**Background**

A maker of large radio-controlled cars and crawlers needs a steering servo: a standard-size, high-voltage, brushless digital servo with a splined output. It turns and holds the steering arm on rough ground, where wheels jam and kick back. The maker needs 1,500 a year, for new cars and as spares.

**Goals**

- 4.2 N m (43 kg cm) at stall and 500 degrees a second unloaded, at 7.4 V.
- 1.05 N m lasting, at a rated 13 W; hold 5 kg on a 20 mm arm.
- Commanded travel of 65 degrees to each side. If control fails, the travel must still end before 105 degrees, even at stall torque.
- At most 1 degree of free play at the arm.
- At most 95 g with its lead.
- Worn gears can be changed with hand tools.
- At most 130 euros to make.

**Constraints**

- The case drops, tilted and lead first, into a 41.5 x 20.5 mm cut-out in a 2 mm plate. There is 31 mm free below the plate's upper face and 17 mm above it, up to the shaft's end. The landing is 60 mm long.
- Four screws on a 49 x 10 mm pattern hold it, in rubber bushes for 4.5 mm holes. The bushes slide in from the ends.
- The output axis lies 10.25 mm from the pattern's centre, on its long axis.
- Arms have a 25-tooth socket for a 5.9 mm spline and an M3 screw. They may pull in any direction across the shaft.
- Supply is 4.5 to 8.5 V, 7 A at most. Supply and command pulses come through a three-way plug at 2.54 mm pitch, with plus in the middle. The receiver is within 250 mm.
- Dust and grit are constant. Immersion isn't required.

## Design

Heights are measured from the underside of the case.

## What the steering arm asks

**1. Size everything for a jammed wheel.** A stall on a 20 mm arm pulls with 4.2 / 0.02 = 210 N, in any direction. Holding 5 kg there takes 5 x 9.81 x 0.02 = 0.98 N m, inside the lasting 1.05.

**2. Motor and ratio.** I buy a 17 x 16.5 mm brushless motor of 2,900 rpm per volt and 23 mN m at stall. At 7.4 V it runs at about 21,500 rpm, and 500 degrees a second is 83 rpm, so the ratio is 258. With about 92% for each of four stages, 23 mN m x 258 x 0.71 = 4.2 N m. That reaches the need with no reserve, and only if the guessed 92% holds, so friction matters everywhere below.

## Getting 258 to 1 into a 20 mm width

**3. Four spur stages, not three.** The last stage has 10 and 33 teeth of module 0.5. Its wheel is 17.6 mm across, about all that a 20 mm case takes. Two more stages would then need 8.8 each: with an 8-tooth pinion of module 0.3, a 71-tooth wheel over 21 mm wide. Three more stages need only 46/8, 48/12 and 34/10.

**4. Fold the train over the motor.** In a row, the four centre distances add up to 37.25 mm, but motor and output are only 19.25 mm apart. So gears 1 and 3 share a centre pin, and gear 2 stands above the motor. Its pin can't pass through the motor's pinion, so it starts on a tower, and its wheel is a hat that covers the tower.

**5. Hardened steel where the load is.** At stall the last mesh carries 4.2 N m / 7.75 mm = 540 N on a 4.5 mm face. The flank pressure is 0.418 x √(120 x 206,000 / 0.78) = 2,350 MPa. Titanium would be lighter, but its flanks are too soft for that. The loaded gears are 16MnCr5 with a hard case. Handbooks allow about 2,400 in rare peaks, so tooth strength under kicks has yet to be worked out. The first wheel carries only 20 N at its teeth and is 7075-T6, which saves a hardening step.

**6. Pins held at both ends.** The pins are 100Cr6, 2.5 and 2 mm, in bronze bushes in the case and the cover. At stall the centre pin sees an estimated 650 MPa with the load spread along the teeth, and about 1,000 at most if all loads are taken as points in one plane.

## Holding the shaft and stopping it

**7. Two ball bearings.** The gear puts about 420 N on the lower one. A plain bush there would lose roughly 0.1 x 420 N x 3.5 mm = 0.15 N m, which the motor can't spare. The lower bearing (7 x 14 x 3.5) reaches 2 mm up inside the output teeth, so it adds less height. The upper one (6 x 13 x 3.5) sits in the cover.

**8. Stops in metal.** A lug on the output gear meets two faces of the cover at 95 degrees. That is before the sensor's track ends at 110. At stall torque the faces bear 257 MPa, and about 295 at 8.5 V if the current limit is lost too. 6061-T6 would yield at about 275, so the cover is 7075-T6, a dearer bar that yields at about 500.

**9. A potentiometer on the output.** A magnetic sensor would need a second board under the shaft, some 17 mm above the main one. A 9 mm potentiometer fits there, reads the absolute angle and serves the cost aim. An acetal key with crush ribs joins it to the gear without play.

## Heat, dust and wires

**10. Three case pieces in aluminium.** Plastic would hold the motor's heat in. Cast zinc would turn about 37 g of case into 89 g and break the mass limit. Die-cast aluminium needs three tools for 1,500 sets a year, and the bores would still be milled. So I mill from bar: 7075-T6 for the cover with its stops, 6061-T6 for the other two.

**11. The middle piece is the heat sink.** The motor stands in a 17.04 mm bore, 0.02 mm clear a side, with five fin grooves outside. Holding 1.05 N m takes a quarter of the stall current: 1.75² x 1.06 ohm = 3.2 W. Over 62 cm² at 12 W/m²K that is about 43 K of rise. The transistors press on a silicone pad in the lid.

**12. A seal at every opening.** The gear room is waisted between the top screws. A plain O-ring would bridge those hollows, so the cover's seal is moulded to shape. The shaft's ring has 20% squeeze, and a 20 degree cone on the shaft leads it onto the journal.

**13. A lead that passes the cut-out.** The 300 mm lead leaves 5.9 mm above the underside through a flush grommet, so the case can enter its cut-out lead first. Three sensor wires, 30 mm long, let the board be plugged in outside the case. No wire crosses a moving joint.

## Making 1,500 a year

- **Cover, middle, lid:** milled in two set-ups, tumbled, anodised. Inside corners are round for the cutters: 3.2 mm in the sensor's bay.
- **Output gear:** metal injection moulded, because a hob for the spline would run out into the seal's journal. Teeth and seats are cut afterwards.
- **Other gears:** turned and hobbed. Wheels are broached and pressed onto their pinions' topped teeth.
- **Pins and bushes:** turned; the pins are hardened and ground.
- **Sensor key:** injection moulded, with a lead-in on key and ribs.
- **Grommet and cover seal:** compression moulded in nitrile.
- **Label and thermal pad:** die-cut.
- **Control board:** four layers, with reflowed parts.
- **Spare drive:** motor, pinion, board and lead with its grommet, soldered together in a middle case that serves as the jig.
- **Bought:** motor, potentiometer, bearings, shim, O-rings, screws, connectors and lead.

## Putting it together

1. Press in the bushes and lay the cover's seal.
2. Slide gear 1 in under the tower, then set both pins.
3. Fit the motor with its pinion, then the potentiometer, from below.
4. Solder lead to board, plug in the sensor, screw the board home, then solder the motor's eight pins.
5. Add gear 2, shim, sensor key, output gear and gear 3, with grease.
6. Lower the cover straight, without turning the shaft, because the seal slides over the spline's tips. Drive the two top screws.
7. Close the lid with four long screws into the cover, and stick on the label.

For service, the six screws come out. The output bearings' inner rings are push fits, so the cover and the upper gears lift off. Gear 1 slides out once the centre pin is drawn. The motor's pinion is bonded, and eight soldered pins tie the motor to the board. So I offer motor, pinion, board and lead as one ready-soldered spare. With gears 2 and 3 off, only four M1.6 screws and the sensor's plug hold the old set, which comes out downwards. When the board is 12 mm below its place, the plug is √(16.8² + 10.8²) = 20 mm from the sensor's tags, so its 30 mm wires reach.

## Does it meet the brief?

| Target | Verdict |
|---|---|
| 4.2 N m, 500 degrees/s | Narrowly missed: the sums have no reserve and leave out the lead's 0.03 ohm, which takes 3% of the torque and leaves 4.1 N m, and drag, which takes some speed. It needs a motor with less winding resistance and more speed per volt, its duty cut at stall so that the supply stays within 7 A; to be tested |
| 1.05 N m lasting, 13 W, 5 kg at 20 mm | Torque met: 0.98 N m of 1.05. Temperature to be tested: with 43 K of rise, before the board's heat, the controller's 85 °C cut-off allows air of 42 °C at most; hotter needs more fins |
| 65 degrees each side, stops before 105 | Travel met: stops at 95. Their static strength is met by the sums: 257 MPa at stall torque, and about 295 at 8.5 V without a current limit, which lost control can mean. The cover's 7075-T6 yields at about 500 MPa: 500 / 295 = 1.7. To be tested, as is impact once it is worked out |
| Free play 1 degree | About 0.5, half from teeth and half from pins; to be tested |
| 95 g | Estimate 90 g: 86 for the parts and about 4 for the lead's wires. To be weighed |
| Gears changed with hand tools | Met for gears 1 to 3 and the output gear with its lower bearing. The motor's pinion is bonded to a soldered motor, so it is changed with motor, board and lead as one ready-soldered spare, held only by four M1.6 screws and the sensor's plug; fitting it is to be tested |
| Cut-out and rooms | Sizes met: 40.5 x 20 mm in 41.5 x 20.5, 28 of 31 below, 14.6 of 17 above, 54.5 of 60 over the ears. The tilted entry with the lead is tight; to be tested |
| Mounting, spline, plug, receiver | Met: 49 x 10 mm pattern, 4.5 mm slotted holes, axis 10.25 off centre, 25 teeth on 5.9 mm, M3, plug at 2.54 mm with plus in the middle, 300 mm lead for 250 |
| Supply of 4.5 to 8.5 V, 7 A at most | To be tested, with quick reversals too: at 8.5 V the stalled motor would take 8.5 / 1.06 = 8 A, so the controller caps the duty at 7.4 / 8.5 = 87%, which leaves 7.4 / 1.06 = 7 A. Reversed at full speed, the motor would add its own 7.4 V and take 14.8 / 1.06 = 14 A, so the controller first shorts it through the low sides until it stands, which draws nothing from the supply |
| Dust and grit | To be tested |
| 130 euros | Not costed, so quotes are needed before release; the milled case, potentiometer and unhardened first wheel serve it, the cover's dearer bar doesn't |

Weak spots that stay open:

- **Bearings.** With the arm's 210 N about 5.6 mm above the middle of the upper bearing, the worst loads are about 470 N above and 560 N below, against static ratings of 440 and 510. That is a safety of 0.9. It is enough for slow turning, but handbooks ask about 1.5 under shock, so hard kicks aren't covered: the bearings must be rated 1.5 x 470 = 705 N above and 840 below.
- **Stop faces.** Lug and cover touch over about 1.15 x 2.1 mm. At stall that is 4.2 N m / 6.8 mm / 2.4 mm² = 257 MPa, about half the yield of the cover's 7075-T6. A fast run into the stop may still dent it, so the rotor's impact has to be calculated, and the faces enlarged if it passes yield.
- **Thin rims.** The output gear's skirt is 0.65 mm thick round the lower bearing, and 0.45 at its chamfer. The lid has 0.4 mm outside the screw heads. Both rims still need a stress sum.
- **Shaft.** At the spline's root, over the M3 thread, 4,200 N mm / 26.2 mm³ = 160 MPa of shear. That equals √3 x 160 = 277 MPa in tension, against about 600 for the steel's core. The arm's bending, the flutes' notch effect and fatigue must be added before release.

design.py (build123d, millimetres) builds the pieces and their assembly, and ends with product, the parts list, where each made piece names the folder of its shop programs. Its other words: bodies: what moves as one, the first standing still; joins: how the copies of a body hold; joints: a tree, each at 0 in the pose drawn; stops: copies that meet at the end of a range; couples: gears, screws, belts and cables; cables: drawn only; order: each copy with the way it comes from, and how far; show: about six seconds of the product at work; part_of: the larger machine; yearly: how many are made in a year; spec: the ratings, loads, sizes and flows of such a product; drives: what moves each axis; tools: tool points with their payload. Part 1 of 2:

FILE: design.py
"""Standard-size high-voltage brushless servo: milled case in three pieces, four spur stages, 25-tooth output spline."""

import math
from collections import namedtuple

from build123d import *


# Case. The three case pieces share one origin: the middle of the lid's underside.
LENGTH, WIDTH, CORNER_R = 40.5, 20, 1
LID_TOP, MIDDLE_TOP = 4.4, 22.4
EDGE_BREAK, LEAD_IN = 0.2, 0.3
PILOT_PLAY = 0.03  # a side, between the case pieces
OUTPUT_Y = LENGTH / 2 - WIDTH / 2

# Outside of the gear cover
EAR_SPAN, EAR_Z, EAR_T, EAR_ROOT_R = 54.5, 28, 2.5, 0.5
MOUNT_PITCH = (10, 49)  # standard servo mounting pattern
MOUNT_D, MOUNT_SLOT = 4.5, 3.2
SLOPE = 30  # of every chamfer on the top, from upright
SHOULDER_Z, CHAMFER_Z, RIM_Z, TOP_Z, BOSS_Z = 33.4, 35.4, 36.5, 37.5, 38.5
BOSS_TOP_R = 7.2
FLUTE_R, FLUTE_DEPTH = 1, 0.25
SHOULDER_CHAMFER, SHOULDER_CHAMFER_Y, SHOULDER_RUNOUT_R = 1, 14.8, 2
SEAT_Y = 2.7
PANEL_Y, SLANT = -9.25, 20
SCOOP_TIP, SCOOP_DEPTH, SCOOP_R = (3.85, -6.95), 0.5, 1.35  # the tip is measured from the panel's centre
LABEL_W, LABEL_L, LABEL_R, LABEL_DEPTH = 9.8, 13, 0.8, 0.2
LABEL_T, LABEL_MARGIN = 0.15, 0.2
PRY_L, PRY_H, PRY_DEPTH = 27.2, 0.2, 0.3

# Outside of the middle case and the lid
GROOVES, GROOVE_Z, GROOVE_PITCH, GROOVE_W, GROOVE_DEPTH = 5, 7.1, 2.7, 1, 1.2
BARREL_R, CORNER_POST_R, SIDE_POST_R, GROOVE_BLEND_R = 9.6, 1.7, 1.5, 5.2
RELIEF_H = 0.6

# Screws; all go in with thread locker
M2, M2_CLEAR, M2_CLOSE = 2, 2.2, 2.1
M16, M16_CLEAR = 1.6, 1.8
CAP_HEADS = {M16: (3, 1.5), M2: (3.8, 1.5)}  # ISO 4762: head and key; the head is as high as the thread is wide
BUTTON_D, BUTTON_H, BUTTON_KEY = 3.5, 1.3, 1.3
TOP_SCREW_X, TOP_SCREW_Y, TOP_SCREW_L, TOP_THREAD = 8, 3.1, 18, 4.6
CASE_SCREW_X, CASE_SCREW_Y, CASE_SCREW_L, CASE_THREAD = 7.6, 17.85, 25, 5.5
CASE_HEAD_D, CASE_HEAD_Z = 4, 2.2
TOP_SCREWS = [(side * TOP_SCREW_X, TOP_SCREW_Y) for side in (1, -1)]
CASE_SCREWS = [(sx * CASE_SCREW_X, sy * CASE_SCREW_Y) for sy in (1, -1) for sx in (1, -1)]

# Gear train: 46/8 x 48/12 x 34/10 x 33/10 = 258 : 1
# At stall the three steel wheels bear 410 to 550 MPa at the root and 2000 to 2400 on the flank; at the lasting torque, 1200 on the flank.
PRESSURE_ANGLE, BACKLASH = 20, 0.025  # in modules, off each tooth: with the pins' play, 0.5 deg at the output
FIRST_BACKLASH = 0.15  # off the first wheel's teeth: the motor's bore and the centre pin's seat are cut from opposite sides
Gear = namedtuple("Gear", "module teeth shift addendum backlash", defaults=[1, BACKLASH])
FIRST_CENTRES, THIRD_CENTRES, OUTPUT_CENTRES = 8.25, 9, 11
MOTOR_PINION, WHEEL_1 = Gear(0.3, 8, 0.53, 0.85), Gear(0.3, 46, 0, 0.95, FIRST_BACKLASH)
PINION_1, WHEEL_2 = Gear(0.3, 12, 0.6, 0.9), Gear(0.3, 48, -0.6)
PINION_2, WHEEL_3 = Gear(0.4, 10, 0.4), Gear(0.4, 34, 0.14, 0.95)
PINION_3, OUTPUT_WHEEL = Gear(0.5, 10, 0.4), Gear(0.5, 33, 0.14, 0.95)
STUB_ADDENDUM, ROOT_LAND = 0.5, 0.5  # in modules: a pinion's end is topped and pressed into its wheel
STUB_PRESS = 0.005  # a side


def pitch_r(gear):
    return gear.module * gear.teeth / 2


def tip_r(gear):
    return pitch_r(gear) + gear.module * (gear.addendum + gear.shift)


def root_r(gear):
    return pitch_r(gear) - gear.module * (1.25 - gear.shift)


def base_r(gear):
    return pitch_r(gear) * math.cos(math.radians(PRESSURE_ANGLE))


def stub_r(gear):
    return pitch_r(gear) + gear.module * STUB_ADDENDUM


CENTRE_Y = OUTPUT_Y - OUTPUT_CENTRES
SECOND_Y = CENTRE_Y - THIRD_CENTRES
MOTOR_Y = CENTRE_Y - FIRST_CENTRES

# Gear room
DECK_Z, LOW_CEILING, HIGH_CEILING = 23.7, 31.4, 33.75
ROOM_END_R, ROOM_CENTRE_R, ROOM_WAIST_R = 8.95, 7.4, 2.6
TOWER_D, TOWER_Z, WINDOW_H = 6.6, 28.5, 1.5
PINION_ROOM_D, PINION_ROOM_Z = 3.8, 25.6
CENTRE_PIN_D, SECOND_PIN_D = 2.5, 2  # snug in their bushes, which are sized after pressing; 650 MPa in the centre pin at stall
PIN_PLAY = 0.02  # in the pinions, which are reamed before their thin case and not honed after it
PIN_CHAMFER, PIN_END_PLAY = 0.15, 0.15
BUSH_SEAT_D, BUSH_SEAT_DEPTH, BUSH_L, BUSH_PRESS = 4, 2, 2.1, 0.03
BUSH_DRILL_D, BUSH_REAMED, BUSH_NOSE_D, BUSH_NOSE_L, BUSH_CHAMFER = 3.8, 1.5, 3.7, 0.5, 0.2
END_PLAY = 0.05
SHIM_D, SHIM_BORE, SHIM_T = 4, 2.55, 0.1

# Heights of the gears
WHEEL_1_W, WHEEL_2_W, WHEEL_3_W, OUTPUT_W = 1.1, 1.2, 2.2, 4.5
WHEEL_GAP = 0.2  # between the faces of the first and second wheels
PINION_1_L, MOTOR_PINION_L, MOTOR_PINION_Z = 2.65, 2.2, 23
CUP_D, CUP_BORE, CUP_H = 8.4, 7, 5.9
BUSH_PROUD = BUSH_L - BUSH_SEAT_DEPTH
GEAR_1_Z = DECK_Z + BUSH_PROUD + END_PLAY
GEAR_TOP = HIGH_CEILING - BUSH_PROUD - END_PLAY
SHIM_Z = GEAR_1_Z + PINION_1_L
WHEEL_2_Z = GEAR_1_Z + WHEEL_1_W + WHEEL_GAP
PINION_2_Z = TOWER_Z + BUSH_PROUD + END_PLAY
CUP_DEPTH = PINION_2_Z - WHEEL_2_Z
PINION_2_L = GEAR_TOP - PINION_2_Z
PINION_3_L = GEAR_TOP - SHIM_Z - SHIM_T - END_PLAY
PIN_TOP = HIGH_CEILING + BUSH_SEAT_DEPTH - PIN_END_PLAY
CENTRE_PIN_Z, SECOND_PIN_Z = DECK_Z - BUSH_SEAT_DEPTH, TOWER_Z - BUSH_SEAT_DEPTH

# Output shaft
SPLINE_TEETH, SPLINE_D, SPLINE_ROOT_D = 25, 5.9, 5.3  # 25T servo spline, with 90 degree flutes; moulded without draft, so that the arm seats
SPLINE_TOP, SPLINE_CHAMFER = 42.6, 0.85
ARM_THREAD, ARM_THREAD_DEPTH, ARM_DRILL_D, ARM_DRILL_DEPTH = 3, 6, 2.5, 7.5  # M3 for the arm's screw
SKIRT_Z, SKIRT_D, COLLAR_D, SPLINE_Z = 25.2, 15.3, 7.2, 37.9  # the skirt holds the lower bearing, which reaches up inside the teeth
OUTPUT_Z = GEAR_TOP - PINION_3_L
Bearing = namedtuple("Bearing", "bore outside width")
# Static ratings 440 N above and 510 N below. The stall torque puts 120 and 420 N on them; a 20 mm arm, pulled the worst way,
# makes it 470 and 560: a static safety of 0.9, where ISO 76 asks 0.5 of ball bearings that needn't run quietly
UPPER_BEARING, LOWER_BEARING, RING_T = Bearing(6, 13, 3.5), Bearing(7, 14, 3.5), 0.9  # 618/6 and 618/7, open
UPPER_SEAT_D, LOWER_SEAT_D = (bearing.outside - 0.01 for bearing in (UPPER_BEARING, LOWER_BEARING))  # N6
BEARING_LEAD_D, UPPER_RELIEF_D, LOWER_RELIEF_D, RING_RELIEF = 13.1, 11.6, 12.6, 0.1
UPPER_BEARING_Z = HIGH_CEILING
COLLAR_TOP = UPPER_BEARING_Z - 2 * END_PLAY  # closing the case doesn't load the bearings
PEDESTAL_D, SPIGOT_Z, SHAFT_HOLE_D = 8.4, 28.6, 6.1
TRAVEL = 95  # to each side of neutral
LUG_W, LUG_TOP, LUG_ROOT_R, SWEEP_R, STOP_CORNER_R = 4, 33.5, 2, 8.9, 1.5  # a lug on the output wheel meets two faces of the cover

# Seals
CORD, LID_GLAND_H = 0.6, 0.45
SEAL_CORD, GLAND_W, GLAND_DEPTH, DECK_BREAK = 0.8, 0.9, 0.7, 0.1  # the cover's seal is moulded to the deck's waisted outline
FINE_CORD, SHAFT_GLAND_D, SHAFT_GLAND_Z = 0.5, 6.8, 37.85
SEAL_LEAD, SEAL_LEAD_R = 20, 0.5  # inside the boss the spline runs out on a cone, which leads the shaft's seal onto the journal (ISO 3601-2)
SCREW_GLAND_D, SCREW_GLAND_H = 3.2, 0.4

# Motor
MOTOR_D, MOTOR_L, MOTOR_FACE, MOTOR_BORE = 17, 16.5, 21.2, 17.04
MOTOR_SHAFT_D, MOTOR_END_D, MOTOR_FLAT, BOND_PLAY = 1.5, 1.2, 1.1, 0.03  # the flat drives the pinion, and retaining compound keeps it on
MAGNET_D, MOTOR_FLANGE_T, AIR_GAP = 7.4, 2, 0.2
MOTOR_SCREW_X, MOTOR_SCREW_L, MOTOR_THREAD, MOTOR_HEAD_D, MOTOR_HEAD_Z = 5.5, 4, 3.5, 3.3, 22.5
PHASE_PIN_D, HALL_PIN_D, MOTOR_PIN_L = 0.8, 0.5, 2.6
PHASE_PITCH, PHASE_OFFSET, HALL_PITCH, HALL_OFFSET = 4.4, 3, 1.5, -6
PHASE_PINS = [(k * PHASE_PITCH, PHASE_OFFSET) for k in (-1, 0, 1)]
HALL_PINS = [(k * HALL_PITCH, HALL_OFFSET) for k in range(-2, 3)]
MOTOR_SCREWS = [(side * MOTOR_SCREW_X, MOTOR_Y) for side in (1, -1)]

# Potentiometer and its coupler
POT_D, POT_H, POT_PILOT_D, POT_PILOT_H, POT_PILOT_PLAY = 9, 4.5, 3.8, 0.8, 0.1
POT_SCREW_X, POT_SCREW_L, POT_LUG_W, POT_LUG_T = 6.1, 3, 3.2, 0.8
POT_SHAFT_D, POT_FLAT, POT_SHAFT_HOLE = 1.5, 1.1, 1.7
POT_TAG_PITCH, POT_TAG_OFFSET, POT_TAG = 2, 3.4, (0.9, 0.3, 2)
COUPLER_L, COUPLER_W, COUPLER_H, COUPLER_Z, COUPLER_PRESS, KEY_POCKET_Z = 4.8, 3.2, 2, 28.9, 0.04, 31.1
RIB_D, RIB_PRESS, COUPLER_PLAY = 0.6, 0.05, 0.05  # a side: four crush ribs take the coupler's backlash out
POT_SCREWS = [(side * POT_SCREW_X, OUTPUT_Y) for side in (1, -1)]

# Room for the electrics
LIP_Z, MOUTH_R, BOARD_ROOM_R, WELL_R, WELL_Z, FLOOR_Z = 3.6, 9.15, 8.45, 7.75, 2.3, 0.8
BAY_HALF_W, BAY_START, BAY_END, BAY_R = 7.9, 5.2, 17.6, 3.2
BAY_CORNERS = [(BAY_HALF_W, BAY_START), (BAY_HALF_W, 13.4), (4.7, BAY_END)]
PASSAGE_HALF_W, PARTS_ROOM_Z = 4.3, 15.5
Pocket = namedtuple("Pocket", "half_w start end z")
POCKETS = [Pocket(BAY_HALF_W, -5.5, 1.2, PARTS_ROOM_Z),  # over the gate drivers
           Pocket(PASSAGE_HALF_W, -3, 9, PARTS_ROOM_Z),  # between the board's two posts
           Pocket(PASSAGE_HALF_W, 1, 9, MOTOR_FACE)]  # for the slack of the sensor's wires

# Board: screwed against the middle case before the motor's pins are soldered; the lid touches it only through the pad
BOARD_R, BOARD_T = 8.1, 1
BOARD_Z, BRIDGE_Y = LIP_Z - BOARD_T, MOTOR_Y + PHASE_OFFSET
BOARD_SCREW_X, BOARD_SCREW_L, BOARD_THREAD, M16_CLOSE = 6.1, 4, 3.6, 1.7
BOARD_SCREWS = [(side * BOARD_SCREW_X, TOP_SCREW_Y) for side in (1, -1)]
PAD, PAD_R, PAD_T = (14, 12), 2, 1.25  # the transistors, 0.8 and 1 high, squeeze it by a fifth and a third
PIN_HOLE_PLAY, LEAD_HOLE_D, LEAD_PAD_PITCH, LEAD_PAD_Y = 0.3, 1, 2.6, 7.3
LEAD_PADS = [(k * LEAD_PAD_PITCH, LEAD_PAD_Y) for k in (-1, 0, 1)]
SOCKET, SOCKET_Y, SOCKET_PITCH, MATED_H = (5, 2.9, 4.25), 2.85, 1, 6.3  # JST SH, three ways, top entry
SENSOR_PLUG_W, PLUG_NOSE, PLUG_KEY, PLUG_GRIP = 4, (3.4, 1.7, 3), 0.5, 0.04
SENSOR_WIRE_D, SLACK_Y, SLACK_Z, SLACK_R = 0.6, 3.4, 16, 1.9

# Lead
WIRE_D, LEAD_Z, LEAD_RUN = 1.3, 5.9, 3.5  # low and with a flush grommet: the case goes into a 41.5 x 20.5 cut-out, lead first
NOTCH_W, NOTCH_Z, GROMMET_FLANGE = 6.5, GROOVE_Z, 1
GROMMET_SQUEEZE = 0.3  # moulded this much wider and higher than its notch, so that it seals and grips the lead
PLUG, PLUG_PITCH, PLUG_AT = (7.9, 14, 2.6), 2.54, (-22, 12)  # JR servo plug

LEAN = math.tan(math.radians(SLOPE))
BOSS_FOOT_R = BOSS_TOP_R + (BOSS_Z - RIM_Z) * LEAN
SEAT_R = math.hypot(TOP_SCREW_X, OUTPUT_Y - SEAT_Y) - BOSS_FOOT_R
STANDING = (Align.CENTER, Align.CENTER, Align.MIN)
HANGING = (Align.CENTER, Align.CENTER, Align.MAX)


def level(z):
    return Plane.XY.offset(z)


def polar(r, degrees):
    return (r * math.cos(math.radians(degrees)), r * math.sin(math.radians(degrees)))


def half_tooth(gear, r):
    """Half the angle that a tooth takes up at radius r, in degrees."""
    involute = lambda angle: math.tan(angle) - angle
    alpha = math.radians(PRESSURE_ANGLE)
    thickness = math.pi / 2 + 2 * gear.shift * math.tan(alpha) - gear.backlash
    return math.degrees(thickness / gear.teeth + involute(alpha) - involute(math.acos(min(base_r(gear) / r, 1))))


def socket_outline(pinion):
    """The corners of the toothed hole that takes a pinion's topped end, tight on roots, flanks and tips."""
    root, low, high = root_r(pinion) - STUB_PRESS, base_r(pinion), stub_r(pinion) - STUB_PRESS
    flank = [(root, 180 / pinion.teeth - math.degrees(ROOT_LAND * pinion.module / 2 / root))]
    flank += [(r, half_tooth(pinion, r) - math.degrees(STUB_PRESS / r)) for r in (low + (high - low) * k / 3 for k in range(4))]
    tooth = [(r, -a) for r, a in flank] + flank[::-1]
    return [polar(r, a + k * 360 / pinion.teeth) for k in range(pinion.teeth) for r, a in tooth]


# Outlines


def gear_outline(gear):
    """Involute teeth, the first one on +X."""
    root, tip, step = root_r(gear), tip_r(gear), 360 / gear.teeth
    start = max(root, base_r(gear))
    flank = [(r, half_tooth(gear, r)) for r in (start + (tip - start) * f for f in (0, 0.15, 0.5, 1))]
    foot = flank[0][1]
    with BuildLine(mode=Mode.PRIVATE) as tooth:
        for side in (-1, 1):
            Spline([polar(r, side * a) for r, a in flank])
            if start > root:
                Line(polar(root, side * foot), polar(start, side * foot))
        CenterArc((0, 0), tip, -flank[-1][1], 2 * flank[-1][1])
        CenterArc((0, 0), root, foot, step - 2 * foot)
    with BuildSketch() as outline:
        make_face([edge.rotate(Axis.Z, k * step) for k in range(gear.teeth) for edge in tooth.edges()])
    return outline.sketch


def stadium(r):
    """Round ends of radius r about the output axis and its mirror image."""
    with BuildSketch() as outline:
        SlotCenterToCenter(2 * OUTPUT_Y, 2 * r, rotation=90)
    return outline.sketch


def crown_outline(inset=0):
    """The cover above its shoulders: square at the label end, round about the output."""
    r, end = WIDTH / 2 - inset, inset - LENGTH / 2
    with BuildSketch() as outline:
        with BuildLine():
            Polyline((-r, OUTPUT_Y), (-r, end), (r, end), (r, OUTPUT_Y))
            CenterArc((0, OUTPUT_Y), r, 0, 180)
        make_face()
    return outline.sketch


def plateau_outline():
    """The foot of the top face and the boss, with a hollow for each top screw."""
    seat, axis = Vector(TOP_SCREW_X, SEAT_Y), Vector(0, OUTPUT_Y)
    touch = axis + (seat - axis).normalized() * BOSS_FOOT_R
    out = seat + Vector(polar(SEAT_R, -20))
    with BuildSketch() as outline:
        with BuildLine():
            ThreePointArc(touch, (0, OUTPUT_Y + BOSS_FOOT_R), (-touch.X, touch.Y))
            for side in (1, -1):
                ThreePointArc((side * touch.X, touch.Y), (side * seat.X, seat.Y - SEAT_R), (side * out.X, out.Y))
            Polyline(out, (out.X, -EAR_SPAN / 2), (-out.X, -EAR_SPAN / 2), (-out.X, out.Y))
        make_face()
    return outline.sketch


def scoop_outline():
    """One of the two three-cornered recesses beside the label, about the panel's centre."""
    x, y = SCOOP_TIP
    reach = WIDTH / 2 + 2 - x
    with BuildSketch() as outline:
        Polygon((x, y), (x + reach, y), (x + reach, y + reach / math.tan(math.radians(SLANT))), align=None)
        fillet(outline.vertices().sort_by(Axis.X)[0], SCOOP_R)
    return outline.sketch


def label_outline(inset=0):
    x, y = LABEL_W / 2 - inset, LABEL_L / 2 - inset
    lean = y * math.tan(math.radians(SLANT))
    with BuildSketch() as outline:
        Polygon((-x - lean, -y), (x - lean, -y), (x + lean, y), (-x + lean, y), align=None)
        fillet(outline.vertices(), LABEL_R - inset)
    return outline.sketch


def room_outline(inset=0, output=True):
    """The gear room: round about each axis, waisted between the top screws. Without the output, its upper storey."""
    end, centre, waist = ROOM_END_R - inset, ROOM_CENTRE_R - inset, ROOM_WAIST_R + inset
    flare = math.degrees(math.asin((end - centre) / (CENTRE_Y - SECOND_Y)))
    span, a, b = OUTPUT_Y - CENTRE_Y, centre + waist, end + waist
    along = (a * a - b * b + span * span) / (2 * span)
    hub = Vector(math.sqrt(a * a - along * along), CENTRE_Y + along)
    second, middle, first = Vector(0, SECOND_Y), Vector(0, CENTRE_Y), Vector(0, OUTPUT_Y)
    p, q = second + Vector(polar(end, flare)), middle + Vector(polar(centre, flare))
    r, s = middle + (hub - middle) * (centre / a), first + (hub - first) * (end / b)
    with BuildSketch() as outline:
        with BuildLine():
            ThreePointArc((-p.X, p.Y), (0, SECOND_Y - end), p)
            for side in (1, -1):
                Line((side * p.X, p.Y), (side * q.X, q.Y))
                if output:
                    RadiusArc((side * q.X, q.Y), (side * r.X, r.Y), -side * centre)
                    RadiusArc((side * r.X, r.Y), (side * s.X, s.Y), side * waist)
            last, crest = (s, OUTPUT_Y + end) if output else (q, CENTRE_Y + centre)
            ThreePointArc(last, (0, crest), (-last.X, last.Y))
        make_face()
    return outline.sketch


def sweep_outline():
    """The room in which the lug swings. Its two straight sides are the stops."""
    heel = Vector(0, OUTPUT_Y - LUG_W / 2 / math.sin(math.radians(TRAVEL)))
    far = heel + Vector(polar(WIDTH, 90 - TRAVEL))
    with BuildSketch() as outline:
        Polygon(heel, far, (far.X, EAR_SPAN), (-far.X, EAR_SPAN), (-far.X, far.Y), align=None)
        with Locations((0, OUTPUT_Y)):
            Circle(SWEEP_R, mode=Mode.INTERSECT)
        fillet(outline.vertices().group_by(Axis.Y)[0], STOP_CORNER_R)
    return outline.sketch


def lug_outline():
    """The collar of the output gear with its lug, on +X."""
    with BuildSketch() as outline:
        Rectangle(SKIRT_D, LUG_W, align=(Align.MIN, Align.CENTER))
        Circle(SKIRT_D / 2, mode=Mode.INTERSECT)
        Circle(COLLAR_D / 2)
        fillet([v for v in outline.vertices() if 0 < v.X < COLLAR_D / 2], LUG_ROOT_R)
    return outline.sketch


def groove_floor_outline():
    """What the fin grooves leave standing: the core, the motor's barrel and a post round each screw."""
    x, y = WIDTH / 2 - GROOVE_DEPTH, LENGTH / 2 - GROOVE_DEPTH
    with BuildSketch() as outline:
        RectangleRounded(2 * x, 2 * y, x - CASE_SCREW_X)
        with Locations((0, SECOND_Y)):
            Circle(BARREL_R)
        with Locations(CASE_SCREWS):
            Circle(CORNER_POST_R)
        with Locations(TOP_SCREWS):
            Circle(SIDE_POST_R)
        fillet([v for v in outline.vertices() if abs(abs(v.X) - x) < 1e-4 or abs(abs(v.Y) - y) < 1e-4], GROOVE_BLEND_R)
    return outline.sketch


def bay_outline():
    """The potentiometer's bay in the middle case."""
    with BuildSketch() as outline:
        Polygon(*BAY_CORNERS, *[(-x, y) for x, y in reversed(BAY_CORNERS)], align=None)
        fillet(outline.vertices(), BAY_R)
    return outline.sketch


def pocket_outline(pocket):
    with BuildSketch() as outline:
        with Locations((0, (pocket.start + pocket.end) / 2)):
            RectangleRounded(2 * pocket.half_w, pocket.end - pocket.start, BAY_R)
    return outline.sketch


def pad_outline():
    with BuildSketch() as outline:
        RectangleRounded(*PAD, PAD_R)
    return outline.sketch


def relief_outline():
    """The four corner reliefs under the lid."""
    with BuildSketch() as outline:
        with GridLocations(2 * CASE_SCREW_X - CASE_HEAD_D + WIDTH / 2, 2 * CASE_SCREW_Y - CASE_HEAD_D + WIDTH / 2, 2, 2):
            RectangleRounded(WIDTH / 2, WIDTH / 2, CASE_HEAD_D / 2)
    return outline.sketch


def ear_outline():
    with BuildSketch() as outline:
        RectangleRounded(WIDTH, EAR_SPAN, CORNER_R)
        with GridLocations(*MOUNT_PITCH, 2, 2):
            Circle(MOUNT_D / 2, mode=Mode.SUBTRACT)
        with GridLocations(MOUNT_PITCH[0], EAR_SPAN, 2, 2):
            Rectangle(MOUNT_SLOT, EAR_SPAN - MOUNT_PITCH[1], mode=Mode.SUBTRACT)
    return outline.sketch


def flatted_outline(d, across, play):
    """The hole that takes the end of a shaft with one flat."""
    with BuildSketch() as outline:
        Circle((d + play) / 2)
        with Locations((0, across + play / 2)):
            Rectangle(2 * d, d, mode=Mode.SUBTRACT)
    return outline.sketch


# Case


def make_gear_cover():
    with BuildPart() as cover:
        # chamfered crown, its two square corners rounded as cones
        with BuildSketch(level(CHAMFER_Z)):
            add(crown_outline())
        extrude(amount=TOP_Z - CHAMFER_Z, taper=SLOPE)
        for side in (1, -1):
            corner = Vector(side * (WIDTH / 2 - CORNER_R), CORNER_R - LENGTH / 2, CHAMFER_Z)
            with BuildSketch(Plane(corner, x_dir=(side, 0, 0), z_dir=(0, -side, 0))):
                Polygon((CORNER_R, 0), (2 * CORNER_R, 0), (2 * CORNER_R, CORNER_R / LEAN), (0, CORNER_R / LEAN), align=None)
            revolve(axis=Axis(corner, (0, 0, -side)), revolution_arc=90, mode=Mode.SUBTRACT)
        # rim round the boss, running out into the screw seats
        with BuildPart(mode=Mode.SUBTRACT):
            with Locations((0, 0, RIM_Z)):
                Box(WIDTH, LENGTH, TOP_Z - RIM_Z, align=STANDING)
            with BuildSketch(level(RIM_Z)):
                add(plateau_outline())
            extrude(amount=TOP_Z - RIM_Z, taper=SLOPE, mode=Mode.SUBTRACT)
        with Locations((0, OUTPUT_Y, RIM_Z)):
            Cone(BOSS_FOOT_R, BOSS_TOP_R, BOSS_Z - RIM_Z, align=STANDING)
        with Locations((0, OUTPUT_Y, BOSS_Z + FLUTE_R - FLUTE_DEPTH)):
            for turn in ((90, 0, 0), (0, 90, 0)):
                Cylinder(FLUTE_R, 2 * BOSS_FOOT_R, rotation=turn, mode=Mode.SUBTRACT)
        # recesses of the top face
        for turn in (0, 180):
            with BuildSketch(level(TOP_Z)):
                with Locations(Location((0, PANEL_Y), turn)):
                    add(scoop_outline())
            extrude(amount=-SCOOP_DEPTH, taper=SLOPE, mode=Mode.SUBTRACT)
        with BuildSketch(level(TOP_Z)):
            with Locations((0, PANEL_Y)):
                add(label_outline())
        extrude(amount=-LABEL_DEPTH, mode=Mode.SUBTRACT)
        # walls and shoulders
        with BuildSketch(level(SHOULDER_Z)) as wall:
            add(crown_outline())
            fillet(wall.vertices().group_by(Axis.Y)[0], CORNER_R)
        extrude(amount=CHAMFER_Z - SHOULDER_Z)
        with BuildSketch(level(MIDDLE_TOP)):
            RectangleRounded(WIDTH, LENGTH, CORNER_R)
        extrude(amount=SHOULDER_Z - MIDDLE_TOP)
        for side in (1, -1):
            x = side * (WIDTH / 2 - SHOULDER_CHAMFER * LEAN + SHOULDER_RUNOUT_R)
            with BuildSketch(level(SHOULDER_Z)):
                with Locations((x, SHOULDER_CHAMFER_Y + WIDTH / 2)):
                    SlotCenterToCenter(WIDTH, 2 * SHOULDER_RUNOUT_R, rotation=90)
            extrude(amount=-1.5 * SHOULDER_CHAMFER, taper=SLOPE, mode=Mode.SUBTRACT)
        with Locations([(side * WIDTH / 2, 0, MIDDLE_TOP) for side in (1, -1)]):
            Box(2 * PRY_DEPTH, PRY_L, PRY_H, align=STANDING, mode=Mode.SUBTRACT)
        # ears, blended into the end walls
        with BuildSketch(level(EAR_Z)):
            add(ear_outline())
        extrude(amount=EAR_T)
        with BuildPart():
            with BuildSketch(level(EAR_Z + EAR_T)):
                RectangleRounded(WIDTH + 2 * EAR_ROOT_R, LENGTH + 2 * EAR_ROOT_R, CORNER_R + EAR_ROOT_R)
            extrude(amount=EAR_ROOT_R)
            with BuildSketch(level(EAR_Z + EAR_T + EAR_ROOT_R), mode=Mode.PRIVATE) as path:
                RectangleRounded(WIDTH + 2 * EAR_ROOT_R, LENGTH + 2 * EAR_ROOT_R, CORNER_R + EAR_ROOT_R)
            add(cord_along(path.sketch.wire(), 2 * EAR_ROOT_R), mode=Mode.SUBTRACT)
            Box(WIDTH - 2 * EDGE_BREAK, EAR_SPAN, TOP_Z, align=STANDING, mode=Mode.INTERSECT)
        # gear room; its upper storey takes the third wheel and the lug
        with BuildSketch(level(MIDDLE_TOP)):
            add(room_outline())
        extrude(amount=LOW_CEILING - MIDDLE_TOP, mode=Mode.SUBTRACT)
        chamfer(cover.faces().sort_by(Axis.Z)[0].inner_wires()[0].edges(), LEAD_IN)
        with BuildSketch(level(LOW_CEILING)):
            add(room_outline(output=False))
            add(sweep_outline())
        extrude(amount=HIGH_CEILING - LOW_CEILING, mode=Mode.SUBTRACT)
        # seats of the upper bearing, the shaft seal and the bushes
        bearing_top = UPPER_BEARING_Z + UPPER_BEARING.width
        with Locations((0, OUTPUT_Y, LOW_CEILING)):
            for d, z in ((BEARING_LEAD_D, HIGH_CEILING), (UPPER_SEAT_D, bearing_top), (UPPER_RELIEF_D, bearing_top + RING_RELIEF),
                         (SHAFT_GLAND_D, SHAFT_GLAND_Z), (SHAFT_HOLE_D, BOSS_Z)):
                Cylinder(d / 2, z - LOW_CEILING, align=STANDING, mode=Mode.SUBTRACT)
        with Locations([(0, y, HIGH_CEILING) for y in (CENTRE_Y, SECOND_Y)]):
            Cylinder(BUSH_DRILL_D / 2, BUSH_SEAT_DEPTH, align=STANDING, mode=Mode.SUBTRACT)
            Cylinder(BUSH_SEAT_D / 2, BUSH_REAMED, align=STANDING, mode=Mode.SUBTRACT)
        # screw holes
        with Locations([(x, y, MIDDLE_TOP) for x, y in TOP_SCREWS]):
            Cylinder(M2_CLOSE / 2, RIM_Z - MIDDLE_TOP, align=STANDING, mode=Mode.SUBTRACT)
        with Locations([(x, y, MIDDLE_TOP) for x, y in CASE_SCREWS]):
            Cylinder(M2 / 2, CASE_THREAD, align=STANDING, mode=Mode.SUBTRACT)
    return cover.part


def make_middle_case():
    with BuildPart() as middle:
        with BuildSketch(level(LID_TOP)):
            RectangleRounded(WIDTH, LENGTH, CORNER_R)
        extrude(amount=MIDDLE_TOP - LID_TOP)
        chamfer(middle.edges().filter_by(Plane.XY), EDGE_BREAK)
        # fin grooves
        with BuildSketch([level(GROOVE_Z + k * GROOVE_PITCH) for k in range(GROOVES)]):
            Rectangle(WIDTH + 2, LENGTH + 2)
            add(groove_floor_outline(), mode=Mode.SUBTRACT)
        extrude(amount=GROOVE_W, mode=Mode.SUBTRACT)
        # lip that enters the lid; deck that enters the cover, with the seal's groove at its foot
        with BuildSketch(level(LIP_Z)):
            add(stadium(MOUTH_R - PILOT_PLAY))
        extrude(amount=LID_TOP - LIP_Z)
        with BuildSketch(level(MIDDLE_TOP)):
            add(room_outline(GLAND_DEPTH))
        extrude(amount=GLAND_W)
        with BuildSketch(level(MIDDLE_TOP + GLAND_W)):
            add(room_outline(PILOT_PLAY))
        extrude(amount=DECK_Z - MIDDLE_TOP - GLAND_W)
        chamfer(middle.faces().sort_by(Axis.Z)[-1].edges(), DECK_BREAK)
        # tower of the second pin and pedestal of the lower bearing, with a window between them for the first wheel
        with Locations((0, SECOND_Y, DECK_Z)):
            Cylinder(TOWER_D / 2, TOWER_Z - DECK_Z, align=STANDING)
        with Locations((0, OUTPUT_Y, DECK_Z)):
            Cylinder(PEDESTAL_D / 2, SKIRT_Z - DECK_Z, align=STANDING)
        with Locations((0, CENTRE_Y, DECK_Z)):
            Box(WIDTH, 2 * ROOM_CENTRE_R, WINDOW_H, align=STANDING, mode=Mode.SUBTRACT)
        with Locations((0, CENTRE_Y, DECK_Z), (0, SECOND_Y, TOWER_Z)):
            Cylinder(BUSH_DRILL_D / 2, BUSH_SEAT_DEPTH, align=HANGING, mode=Mode.SUBTRACT)
            Cylinder(BUSH_SEAT_D / 2, BUSH_REAMED, align=HANGING, mode=Mode.SUBTRACT)
        # spigot of the lower bearing
        with Locations((0, OUTPUT_Y, DECK_Z)):
            Cylinder(LOWER_BEARING.bore / 2, SPIGOT_Z - DECK_Z, align=STANDING)
        chamfer(middle.faces().sort_by(Axis.Z)[-1].edges(), LEAD_IN)
        # motor bore, potentiometer bay, pockets above the board and the grommet's notch
        with Locations((0, MOTOR_Y, LIP_Z)):
            Cylinder(MOTOR_BORE / 2, MOTOR_FACE - LIP_Z, align=STANDING, mode=Mode.SUBTRACT)
            Cylinder(PINION_ROOM_D / 2, PINION_ROOM_Z - LIP_Z, align=STANDING, mode=Mode.SUBTRACT)
        for outline, z in ((bay_outline(), MOTOR_FACE), *[(pocket_outline(pocket), pocket.z) for pocket in POCKETS]):
            with BuildSketch(level(LIP_Z)):
                add(outline)
            extrude(amount=z - LIP_Z, mode=Mode.SUBTRACT)
        with Locations((0, LENGTH / 2, LIP_Z)):
            Box(NOTCH_W, WIDTH / 2, NOTCH_Z - LIP_Z, align=STANDING, mode=Mode.SUBTRACT)
        with Locations((0, OUTPUT_Y, MOTOR_FACE)):
            Cylinder(POT_PILOT_D / 2, POT_PILOT_H + EDGE_BREAK, align=STANDING, mode=Mode.SUBTRACT)
            Cylinder(POT_SHAFT_HOLE / 2, SPIGOT_Z - MOTOR_FACE, align=STANDING, mode=Mode.SUBTRACT)
        # screw holes
        with Locations([(x, y, DECK_Z) for x, y in MOTOR_SCREWS]):
            CounterBoreHole(M16_CLEAR / 2, MOTOR_HEAD_D / 2, DECK_Z - MOTOR_HEAD_Z, DECK_Z - MOTOR_FACE)
        with Locations([(x, y, DECK_Z) for x, y in POT_SCREWS]):
            Cylinder(M16 / 2, DECK_Z - MOTOR_FACE, align=HANGING, mode=Mode.SUBTRACT)
        with Locations([(x, y, LIP_Z) for x, y in BOARD_SCREWS]):
            Cylinder(M16 / 2, BOARD_THREAD, align=STANDING, mode=Mode.SUBTRACT)
        with Locations([(x, y, MIDDLE_TOP) for x, y in TOP_SCREWS]):
            Cylinder(M2 / 2, TOP_THREAD, align=HANGING, mode=Mode.SUBTRACT)
        with Locations([(x, y, MIDDLE_TOP) for x, y in CASE_SCREWS]):
            Cylinder(M2_CLEAR / 2, MIDDLE_TOP - LID_TOP, align=HANGING, mode=Mode.SUBTRACT)
    return middle.part


def make_bottom_lid():
    with BuildPart() as lid:
        with BuildSketch():
            RectangleRounded(WIDTH, LENGTH, CORNER_R)
        extrude(amount=LID_TOP)
        chamfer(lid.edges().filter_by(Plane.XY), EDGE_BREAK)
        extrude(relief_outline(), amount=RELIEF_H, mode=Mode.SUBTRACT)
        # three steps: the seal's seat, the board's room, and the well under the board
        for r, z in ((MOUTH_R, LIP_Z - LID_GLAND_H), (BOARD_ROOM_R, WELL_Z), (WELL_R, FLOOR_Z)):
            with BuildSketch(level(z)):
                add(stadium(r))
            extrude(amount=LID_TOP - z, mode=Mode.SUBTRACT)
        chamfer(lid.faces().sort_by(Axis.Z)[-1].inner_wires()[0].edges(), EDGE_BREAK)
        with Locations(CASE_SCREWS):
            for d, z in ((CASE_HEAD_D, CASE_HEAD_Z), (SCREW_GLAND_D, CASE_HEAD_Z + SCREW_GLAND_H), (M2_CLEAR, LID_TOP)):
                Cylinder(d / 2, z, align=STANDING, mode=Mode.SUBTRACT)
    return lid.part


def make_label():
    with BuildPart() as label:
        extrude(label_outline(LABEL_MARGIN), amount=LABEL_T)
    return label.part


# Gears


def make_output_gear():
    """The skirt's rim lies on z = 0."""
    top = SPLINE_TOP - SKIRT_Z
    with BuildPart() as gear:
        # spline with its lead-in
        with Locations((0, 0, top)):
            Cylinder(SPLINE_D / 2, SPLINE_TOP - SPLINE_Z, align=HANGING)
        chamfer(gear.edges().sort_by(Axis.Z)[-1], SPLINE_CHAMFER * LEAN, SPLINE_CHAMFER, reference=gear.faces().sort_by(Axis.Z)[-1])
        flute = (SPLINE_D - SPLINE_ROOT_D) / 2
        with BuildSketch(level(top)):
            with PolarLocations(SPLINE_ROOT_D / 2, SPLINE_TEETH):
                Polygon((0, 0), (flute, -flute), (flute, flute), align=None)
        extrude(amount=SPLINE_Z - SPLINE_TOP, mode=Mode.SUBTRACT)
        # journal with the seal's lead-in, its edge rounded
        journal, edge, nose = UPPER_BEARING.bore / 2, SPLINE_Z - SKIRT_Z, BOSS_Z - SKIRT_Z
        with BuildSketch(Plane.XZ) as section:
            Polygon((0, 0), (journal, 0), (journal, edge), (journal - (nose - edge) * math.tan(math.radians(SEAL_LEAD)), nose), (0, nose), align=None)
            fillet(section.vertices().group_by(Axis.Y)[1], SEAL_LEAD_R)
        revolve(axis=Axis.Z)
        # collar, wheel with its lug, and skirt
        with Locations((0, 0, LUG_TOP - SKIRT_Z)):
            Cylinder(COLLAR_D / 2, COLLAR_TOP - LUG_TOP, align=STANDING)
        with BuildSketch(level(OUTPUT_Z - SKIRT_Z)):
            add(gear_outline(OUTPUT_WHEEL))
        extrude(amount=OUTPUT_W)
        with BuildSketch(level(OUTPUT_Z + OUTPUT_W - SKIRT_Z)):
            add(lug_outline())
        extrude(amount=LUG_TOP - OUTPUT_Z - OUTPUT_W)
        Cylinder(SKIRT_D / 2, OUTPUT_Z - SKIRT_Z, align=STANDING)
        # seat of the lower bearing, and the coupler's pocket
        Cylinder(LOWER_SEAT_D / 2, LOWER_BEARING.width, align=STANDING, mode=Mode.SUBTRACT)
        Cone(LOWER_SEAT_D / 2 + EDGE_BREAK, LOWER_SEAT_D / 2, EDGE_BREAK, align=STANDING, mode=Mode.SUBTRACT)
        Cylinder(LOWER_RELIEF_D / 2, LOWER_BEARING.width + RING_RELIEF, align=STANDING, mode=Mode.SUBTRACT)
        with BuildSketch():
            SlotOverall(COUPLER_L, COUPLER_W)
        extrude(amount=KEY_POCKET_Z - SKIRT_Z, mode=Mode.SUBTRACT)
        with Locations((0, 0, top)):
            Cylinder(ARM_THREAD / 2, ARM_THREAD_DEPTH, align=HANGING, mode=Mode.SUBTRACT)
            Cylinder(ARM_DRILL_D / 2, ARM_DRILL_DEPTH, align=HANGING, mode=Mode.SUBTRACT)
            Cone(ARM_THREAD / 2, ARM_THREAD / 2 + EDGE_BREAK, EDGE_BREAK, align=HANGING, mode=Mode.SUBTRACT)
    return gear.part


def flat_wheel(wheel, width, pinion):
    with BuildPart() as part:
        with BuildSketch():
            add(gear_outline(wheel))
            Polygon(*socket_outline(pinion), align=None, mode=Mode.SUBTRACT)
        extrude(amount=width)
    return part.part


def make_first_wheel():
    return flat_wheel(WHEEL_1, WHEEL_1_W, PINION_1)


def make_second_wheel():
    with BuildPart() as wheel:
        extrude(gear_outline(WHEEL_2), amount=WHEEL_2_W)
        Cylinder(CUP_D / 2, CUP_H, align=STANDING)
        Cylinder(CUP_BORE / 2, CUP_DEPTH, align=STANDING, mode=Mode.SUBTRACT)
        with BuildSketch():
            Polygon(*socket_outline(PINION_2), align=None)
        extrude(amount=CUP_H, mode=Mode.SUBTRACT)
    return wheel.part


def make_third_wheel():
    return flat_wheel(WHEEL_3, WHEEL_3_W, PINION_3)


def topped_pinion(gear, length, stub, pin_d):
    """A pinion whose teeth are turned down at the end z = 0, where its wheel is pressed on up to the shoulder."""
    with BuildPart() as pinion:
        extrude(gear_outline(gear), amount=length)
        with BuildSketch(Plane.XZ):
            Polygon((stub_r(gear) - PIN_CHAMFER, 0), (2 * tip_r(gear), 0), (2 * tip_r(gear), stub), (stub_r(gear), stub), (stub_r(gear), PIN_CHAMFER), align=None)
        revolve(axis=Axis.Z, mode=Mode.SUBTRACT)
        Cylinder((pin_d + PIN_PLAY) / 2, length, align=STANDING, mode=Mode.SUBTRACT)
    return pinion.part


def make_first_pinion():
    return topped_pinion(PINION_1, PINION_1_L, WHEEL_1_W, CENTRE_PIN_D)


def make_second_pinion():
    return topped_pinion(PINION_2, PINION_2_L, CUP_H - CUP_DEPTH, SECOND_PIN_D)


def make_third_pinion():
    return topped_pinion(PINION_3, PINION_3_L, WHEEL_3_W, CENTRE_PIN_D)


def make_motor_pinion():
    with BuildPart() as pinion:
        with BuildSketch():
            add(gear_outline(MOTOR_PINION))
            add(flatted_outline(MOTOR_END_D, MOTOR_FLAT, BOND_PLAY), mode=Mode.SUBTRACT)
        extrude(amount=MOTOR_PINION_L)
    return pinion.part


def gear_pin(d, length):
    with BuildPart() as pin:
        Cylinder(d / 2, length, align=STANDING)
        chamfer(pin.edges().filter_by(GeomType.CIRCLE), PIN_CHAMFER)
    return pin.part


def make_centre_pin():
    return gear_pin(CENTRE_PIN_D, PIN_TOP - CENTRE_PIN_Z)


def make_second_pin():
    return gear_pin(SECOND_PIN_D, PIN_TOP - SECOND_PIN_Z)


def bush_for(pin_d):
    """Its nose leads it into the seat and stops on the floor; its other end is the gear's thrust face."""
    bore, nose, seat = pin_d / 2, BUSH_NOSE_D / 2, (BUSH_SEAT_D + BUSH_PRESS) / 2
    with BuildPart() as bush:
        with BuildSketch(Plane.XZ):
            Polygon((bore, 0), (nose, 0), (nose, BUSH_NOSE_L), (seat, BUSH_NOSE_L + BUSH_CHAMFER), (seat, BUSH_L),
                    (bore + PIN_CHAMFER, BUSH_L), (bore, BUSH_L - PIN_CHAMFER), align=None)
        revolve(axis=Axis.Z)
    return bush.part


def make_centre_bush():
    return bush_for(CENTRE_PIN_D)


def make_pin_bush():
    return bush_for(SECOND_PIN_D)


def coupler_body():
    """A key with two crush ribs on each flank; key and ribs have a lead-in at the top."""
    with BuildPart() as body:
        with BuildSketch():
            SlotOverall(COUPLER_L - 2 * COUPLER_PLAY, COUPLER_W - 2 * COUPLER_PLAY)
        extrude(amount=COUPLER_H)
        chamfer(body.faces().sort_by(Axis.Z)[-1].edges(), LEAD_IN)
        with GridLocations(COUPLER_L - COUPLER_W, COUPLER_W + 2 * RIB_PRESS - RIB_D, 2, 2):
            Cylinder(RIB_D / 2, COUPLER_H - 3 * LEAD_IN, align=STANDING)
            with Locations((0, 0, COUPLER_H - 3 * LEAD_IN)):
                Cone(RIB_D / 2, RIB_D / 6, LEAD_IN, align=STANDING)
    return body.part


def make_sensor_coupler():
    with BuildPart() as coupler:
        add(coupler_body())
        extrude(flatted_outline(POT_SHAFT_D, POT_FLAT, -COUPLER_PRESS), amount=COUPLER_H, mode=Mode.SUBTRACT)
    return coupler.part


# Electrics


def make_control_board():
    with BuildPart() as board:
        with BuildSketch():
            add(stadium(BOARD_R))
            for pins, d in ((PHASE_PINS, PHASE_PIN_D), (HALL_PINS, HALL_PIN_D)):
                with Locations([(x, MOTOR_Y + y) for x, y in pins]):
                    Circle((d + PIN_HOLE_PLAY) / 2, mode=Mode.SUBTRACT)
            for pads, d in ((LEAD_PADS, LEAD_HOLE_D), (BOARD_SCREWS, M16_CLOSE)):
                with Locations(pads):
                    Circle(d / 2, mode=Mode.SUBTRACT)
        extrude(amount=BOARD_T)
    return board.part


def make_thermal_pad():
    with BuildPart() as pad:
        extrude(pad_outline(), amount=PAD_T)
    return pad.part


def grommet_body():
    """Inner flange, neck, and an outer flange that lies flush in the lowest fin groove. Its foot closes the gap in the middle case's lip."""
    width, neck = NOTCH_W + GROMMET_SQUEEZE, NOTCH_Z + GROMMET_SQUEEZE
    inner, outer, top = BAY_END - GROMMET_FLANGE, LENGTH / 2, GROOVE_Z + GROOVE_W
    with BuildPart() as body:
        with BuildSketch(Plane.YZ):
            Polygon((inner, LID_TOP), (outer, LID_TOP), (outer, top), (outer - GROOVE_DEPTH, top), (outer - GROOVE_DEPTH, neck),
                    (BAY_END, neck), (BAY_END, top), (inner, top), align=None)
        extrude(amount=width / 2, both=True)
        with BuildSketch(level(LIP_Z)):
            add(stadium(MOUTH_R - PILOT_PLAY))
            with Locations((0, BAY_END + WIDTH / 2)):
                Rectangle(width, WIDTH, mode=Mode.INTERSECT)
        extrude(amount=LID_TOP - LIP_Z)
    return body.part


def make_grommet():
    with BuildPart() as grommet:
        add(grommet_body())
        with BuildSketch(Plane.XZ):
            with Locations((0, LEAD_Z)):
                SlotOverall(3 * WIRE_D, WIRE_D)
        extrude(amount=-EAR_SPAN / 2, mode=Mode.SUBTRACT)
    return grommet.part


def cord_along(path, d):
    """A round cord laid along a closed outline."""
    with BuildPart() as cord:
        with BuildSketch(Plane(path @ 0, z_dir=path % 0)):
            Circle(d / 2)
        sweep(path=path)
    return cord.part


def make_cover_seal():
    """It lies unstretched on the floor of the deck's groove, and keeps the waists by its own shape."""
    return cord_along(room_outline(GLAND_DEPTH - SEAL_CORD / 2).wire(), SEAL_CORD)


# Bought parts. Motor, potentiometer and bearings are drawn as their fixed and their turning part


def make_motor_stator():
    """The front face lies on z = 0."""
    with BuildPart() as stator:
        Cylinder(MOTOR_D / 2, MOTOR_L, align=HANGING)
        chamfer(stator.edges().filter_by(GeomType.CIRCLE), LEAD_IN)
        with Locations((0, 0, -MOTOR_FLANGE_T)):
            Cylinder(MAGNET_D / 2 + AIR_GAP, MOTOR_L - 2 * MOTOR_FLANGE_T, align=HANGING, mode=Mode.SUBTRACT)
        Cylinder(MOTOR_SHAFT_D / 2 + 0.02, MOTOR_L, align=HANGING, mode=Mode.SUBTRACT)
        with Locations([(x, 0) for x, _ in MOTOR_SCREWS]):
            Cylinder(M16 / 2, MOTOR_THREAD, align=HANGING, mode=Mode.SUBTRACT)
        for pins, d in ((PHASE_PINS, PHASE_PIN_D), (HALL_PINS, HALL_PIN_D)):
            with Locations([(x, y, -MOTOR_L) for x, y in pins]):
                Cylinder(d / 2, MOTOR_PIN_L, align=HANGING)
    return stator.part


def make_motor_rotor():
    with BuildPart() as rotor:
        with Locations((0, 0, -MOTOR_L)):
            Cylinder(MOTOR_SHAFT_D / 2, MOTOR_L + MOTOR_PINION_Z - MOTOR_FACE, align=STANDING)
        with Locations((0, 0, MOTOR_PINION_Z - MOTOR_FACE)):
            Cylinder(MOTOR_END_D / 2, MOTOR_PINION_L, align=STANDING)
        chamfer(rotor.edges().filter_by(GeomType.CIRCLE).sort_by(Axis.Z)[-1], PIN_CHAMFER)
        with Locations((0, MOTOR_FLAT, MOTOR_PINION_Z - MOTOR_FACE)):
            Box(MOTOR_END_D, MOTOR_END_D, MOTOR_PINION_L, align=STANDING, mode=Mode.SUBTRACT)
        with Locations((0, 0, -MOTOR_L / 2)):
            Cylinder(MAGNET_D / 2, MOTOR_L - 2 * MOTOR_FLANGE_T - 2 * END_PLAY)
    return rotor.part


def make_potentiometer():
    """The mounting face lies on z = 0."""
    with BuildPart() as pot:
        Cylinder(POT_D / 2, POT_H, align=HANGING)
        Cylinder((POT_PILOT_D - POT_PILOT_PLAY) / 2, POT_PILOT_H, align=STANDING)
        with BuildSketch():
            SlotCenterToCenter(2 * POT_SCREW_X, POT_LUG_W)
            with Locations([(x, 0) for x, _ in POT_SCREWS]):
                Circle(M16_CLEAR / 2, mode=Mode.SUBTRACT)
        extrude(amount=-POT_LUG_T)
        with Locations([(k * POT_TAG_PITCH, POT_TAG_OFFSET, -POT_H) for k in (-1, 0, 1)]):
            Box(*POT_TAG, align=HANGING)
        with Locations((0, 0, -POT_H / 2)):
            Cylinder(POT_D / 3 + AIR_GAP, POT_H / 3 + 2 * END_PLAY, mode=Mode.SUBTRACT)
            Cylinder(POT_SHAFT_D / 2 + 0.02, POT_H, align=STANDING, mode=Mode.SUBTRACT)
    return pot.part


def make_potentiometer_shaft():
    with BuildPart() as shaft:
        with Locations((0, 0, -POT_H / 2)):
            Cylinder(POT_D / 3, POT_H / 3)
            Cylinder(POT_SHAFT_D / 2, COUPLER_Z + COUPLER_H - MOTOR_FACE + POT_H / 2, align=STANDING)
        with Locations((0, POT_FLAT, COUPLER_Z - MOTOR_FACE)):
            Box(POT_SHAFT_D, POT_SHAFT_D, COUPLER_H, align=STANDING, mode=Mode.SUBTRACT)
    return shaft.part

def ring(bore, outside, width):
    with BuildPart() as part:
        with BuildSketch():
            Circle(outside / 2)
            Circle(bore / 2, mode=Mode.SUBTRACT)
        extrude(amount=width)
    return part.part


def inner_ring(bearing):
    return ring(bearing.bore, bearing.bore + 2 * RING_T, bearing.width)


def outer_ring(bearing):
    """With the balls and their cage, as a band inside it."""
    with BuildPart() as part:
        add(ring(bearing.outside - 2 * RING_T, bearing.outside, bearing.width))
        with Locations((0, 0, LEAD_IN)):
            add(ring(bearing.bore + 2 * RING_T + END_PLAY, bearing.outside - RING_T, bearing.width - 2 * LEAD_IN))
    return part.part


def make_upper_inner_ring():
    return inner_ring(UPPER_BEARING)


def make_upper_outer_ring():
    return outer_ring(UPPER_BEARING)


def make_lower_inner_ring():
    return inner_ring(LOWER_BEARING)


def make_lower_outer_ring():
    return outer_ring(LOWER_BEARING)


def make_shim():
    return ring(SHIM_BORE, SHIM_D, SHIM_T)


def plug_nose(grip=0):
    """The part of the sensor's plug that enters the socket; two bevelled edges key it."""
    with BuildPart() as nose:
        with Locations((0, 0, SOCKET[2])):
            Box(PLUG_NOSE[0] + grip, PLUG_NOSE[1] + grip, PLUG_NOSE[2], align=HANGING)
        chamfer(nose.edges().filter_by(Axis.Z).group_by(Axis.Y)[0], PLUG_KEY)
    return nose.part


def make_sensor_socket():
    with BuildPart() as socket:
        Box(*SOCKET, align=STANDING)
        add(plug_nose(), mode=Mode.SUBTRACT)
    return socket.part


def make_sensor_plug():
    """Its origin is the socket's."""
    with BuildPart() as plug:
        add(plug_nose(PLUG_GRIP))
        with Locations((0, 0, MATED_H)):
            Box(SENSOR_PLUG_W, SOCKET[1], MATED_H - SOCKET[2], align=HANGING)
            with GridLocations(SOCKET_PITCH, 0, 3, 1):
                Cylinder(SENSOR_WIRE_D / 2 + END_PLAY, MATED_H - SOCKET[2], align=HANGING, mode=Mode.SUBTRACT)
    return plug.part


def cap_screw(d, length):
    head, key = CAP_HEADS[d]
    with BuildPart() as screw:
        Cylinder(head / 2, d, align=STANDING)
        Cylinder(d / 2, length, align=HANGING)
        rims = screw.edges().filter_by(GeomType.CIRCLE).sort_by(Axis.Z)
        chamfer([rims[0], rims[-1]], d / 10)
        with BuildSketch(level(d)):
            RegularPolygon(key / 2, 6, major_radius=False)
        extrude(amount=-0.55 * d, mode=Mode.SUBTRACT)
    return screw.part


def make_case_screw():
    return cap_screw(M2, CASE_SCREW_L)


def make_motor_screw():
    return cap_screw(M16, MOTOR_SCREW_L)


def make_sensor_screw():
    return cap_screw(M16, POT_SCREW_L)


def make_board_screw():
    return cap_screw(M16, BOARD_SCREW_L)


def make_top_screw():
    with BuildPart() as screw:
        with BuildSketch(Plane.XZ):
            with BuildLine():
                Polyline((BUTTON_D / 4, BUTTON_H), (0, BUTTON_H), (0, -TOP_SCREW_L), (M2 / 2 - EDGE_BREAK, -TOP_SCREW_L), (M2 / 2, EDGE_BREAK - TOP_SCREW_L),
                         (M2 / 2, 0), (BUTTON_D / 2, 0), (BUTTON_D / 2, LEAD_IN))
                RadiusArc((BUTTON_D / 4, BUTTON_H), (BUTTON_D / 2, LEAD_IN), BUTTON_D / 2)
            make_face()
        revolve(axis=Axis.Z)
        with BuildSketch(level(BUTTON_H)):
            RegularPolygon(BUTTON_KEY / 2, 6, major_radius=False)
        extrude(amount=-0.7 * BUTTON_H, mode=Mode.SUBTRACT)
    return screw.part


def make_lid_seal():
    return cord_along(stadium(MOUTH_R - CORD / 2).wire(), CORD)


def o_ring(bore, cord):
    with BuildPart() as part:
        Torus((bore + cord) / 2, cord / 2)
    return part.part


def make_shaft_seal():
    return o_ring(UPPER_BEARING.bore, FINE_CORD)


def make_screw_seal():
    return o_ring(M2, FINE_CORD)


def make_plug():
    """The wires enter at y = 0; two bevelled edges key it."""
    with BuildPart() as plug:
        Box(*PLUG, align=(Align.CENTER, Align.MAX, Align.MIN))
        chamfer(plug.edges().filter_by(Axis.Y).group_by(Axis.Z)[-1], PLUG[2] / 4)
        for y, size in ((0, WIRE_D + EDGE_BREAK), (-PLUG[1], 1)):
            with Locations([(k * PLUG_PITCH, y, PLUG[2] / 2) for k in (-1, 0, 1)]):
                Box(size, PLUG[1] / 2, size, mode=Mode.SUBTRACT)
    return plug.part


def meshed(angle, driver, follower, toward):
    """How far a gear is turned to mesh with one that is turned by angle, and from which it lies in the direction toward."""
    return toward + 180 + (180 - (angle - toward) * driver.teeth) / follower.teeth


OUTPUT_TURN = 90
GEAR_3_TURN = meshed(OUTPUT_TURN, OUTPUT_WHEEL, PINION_3, -90)
GEAR_2_TURN = meshed(GEAR_3_TURN, WHEEL_3, PINION_2, -90)
GEAR_1_TURN = meshed(GEAR_2_TURN, WHEEL_2, PINION_1, 90)
MOTOR_TURN = meshed(GEAR_1_TURN, WHEEL_1, MOTOR_PINION, -90)
UPSIDE_DOWN = Rotation(180, 0, 0)


def on_axis(y, z, turn=0):
    return Location((0, y, z), (0, 0, turn))


if __name__ == "__main__":
    centre_bush, pin_bush, screw_seal = make_centre_bush(), make_pin_bush(), make_screw_seal()
    top_screw, case_screw = make_top_screw(), make_case_screw()
    motor_screw, sensor_screw, board_screw = make_motor_screw(), make_sensor_screw(), make_board_screw()
    assembly = Compound(children=[
        Location() * make_middle_case(),  # Middle case-1
        Location() * make_gear_cover(),  # Gear cover-1
        Location() * make_bottom_lid(),  # Bottom lid-1
        on_axis(PANEL_Y, TOP_Z - LABEL_DEPTH) * make_label(),  # Label-1
        on_axis(CENTRE_Y, CENTRE_PIN_Z) * centre_bush,  # Centre bush-1
        on_axis(CENTRE_Y, HIGH_CEILING + BUSH_SEAT_DEPTH) * UPSIDE_DOWN * centre_bush,  # Centre bush-2
        on_axis(SECOND_Y, SECOND_PIN_Z) * pin_bush,  # Pin bush-1
        on_axis(SECOND_Y, HIGH_CEILING + BUSH_SEAT_DEPTH) * UPSIDE_DOWN * pin_bush,  # Pin bush-2
        on_axis(CENTRE_Y, CENTRE_PIN_Z) * make_centre_pin(),  # Centre pin-1
        on_axis(SECOND_Y, SECOND_PIN_Z) * make_second_pin(),  # Second pin-1
        on_axis(MOTOR_Y, MOTOR_FACE) * make_motor_stator(),  # Motor stator-1
        on_axis(MOTOR_Y, MOTOR_FACE, MOTOR_TURN) * make_motor_rotor(),  # Motor rotor-1
        on_axis(MOTOR_Y, MOTOR_PINION_Z, MOTOR_TURN) * make_motor_pinion(),  # Motor pinion-1
        on_axis(CENTRE_Y, GEAR_1_Z, GEAR_1_TURN) * make_first_wheel(),  # First wheel-1
        on_axis(CENTRE_Y, GEAR_1_Z, GEAR_1_TURN) * make_first_pinion(),  # First pinion-1
        on_axis(CENTRE_Y, SHIM_Z) * make_shim(),  # Shim-1
        on_axis(SECOND_Y, WHEEL_2_Z, GEAR_2_TURN) * make_second_wheel(),  # Second wheel-1
        on_axis(SECOND_Y, PINION_2_Z, GEAR_2_TURN) * make_second_pinion(),  # Second pinion-1
        on_axis(CENTRE_Y, GEAR_TOP, GEAR_3_TURN) * UPSIDE_DOWN * make_third_wheel(),  # Third wheel-1
        on_axis(CENTRE_Y, GEAR_TOP, GEAR_3_TURN) * UPSIDE_DOWN * make_third_pinion(),  # Third pinion-1
        on_axis(OUTPUT_Y, SKIRT_Z, OUTPUT_TURN) * make_output_gear(),  # Output gear-1
        on_axis(OUTPUT_Y, SKIRT_Z) * make_lower_inner_ring(),  # Lower inner ring-1
        on_axis(OUTPUT_Y, SKIRT_Z) * make_lower_outer_ring(),  # Lower outer ring-1
        on_axis(OUTPUT_Y, UPPER_BEARING_Z) * make_upper_inner_ring(),  # Upper inner ring-1
        on_axis(OUTPUT_Y, UPPER_BEARING_Z) * make_upper_outer_ring(),  # Upper outer ring-1
        on_axis(OUTPUT_Y, MOTOR_FACE) * make_potentiometer(),  # Potentiometer-1
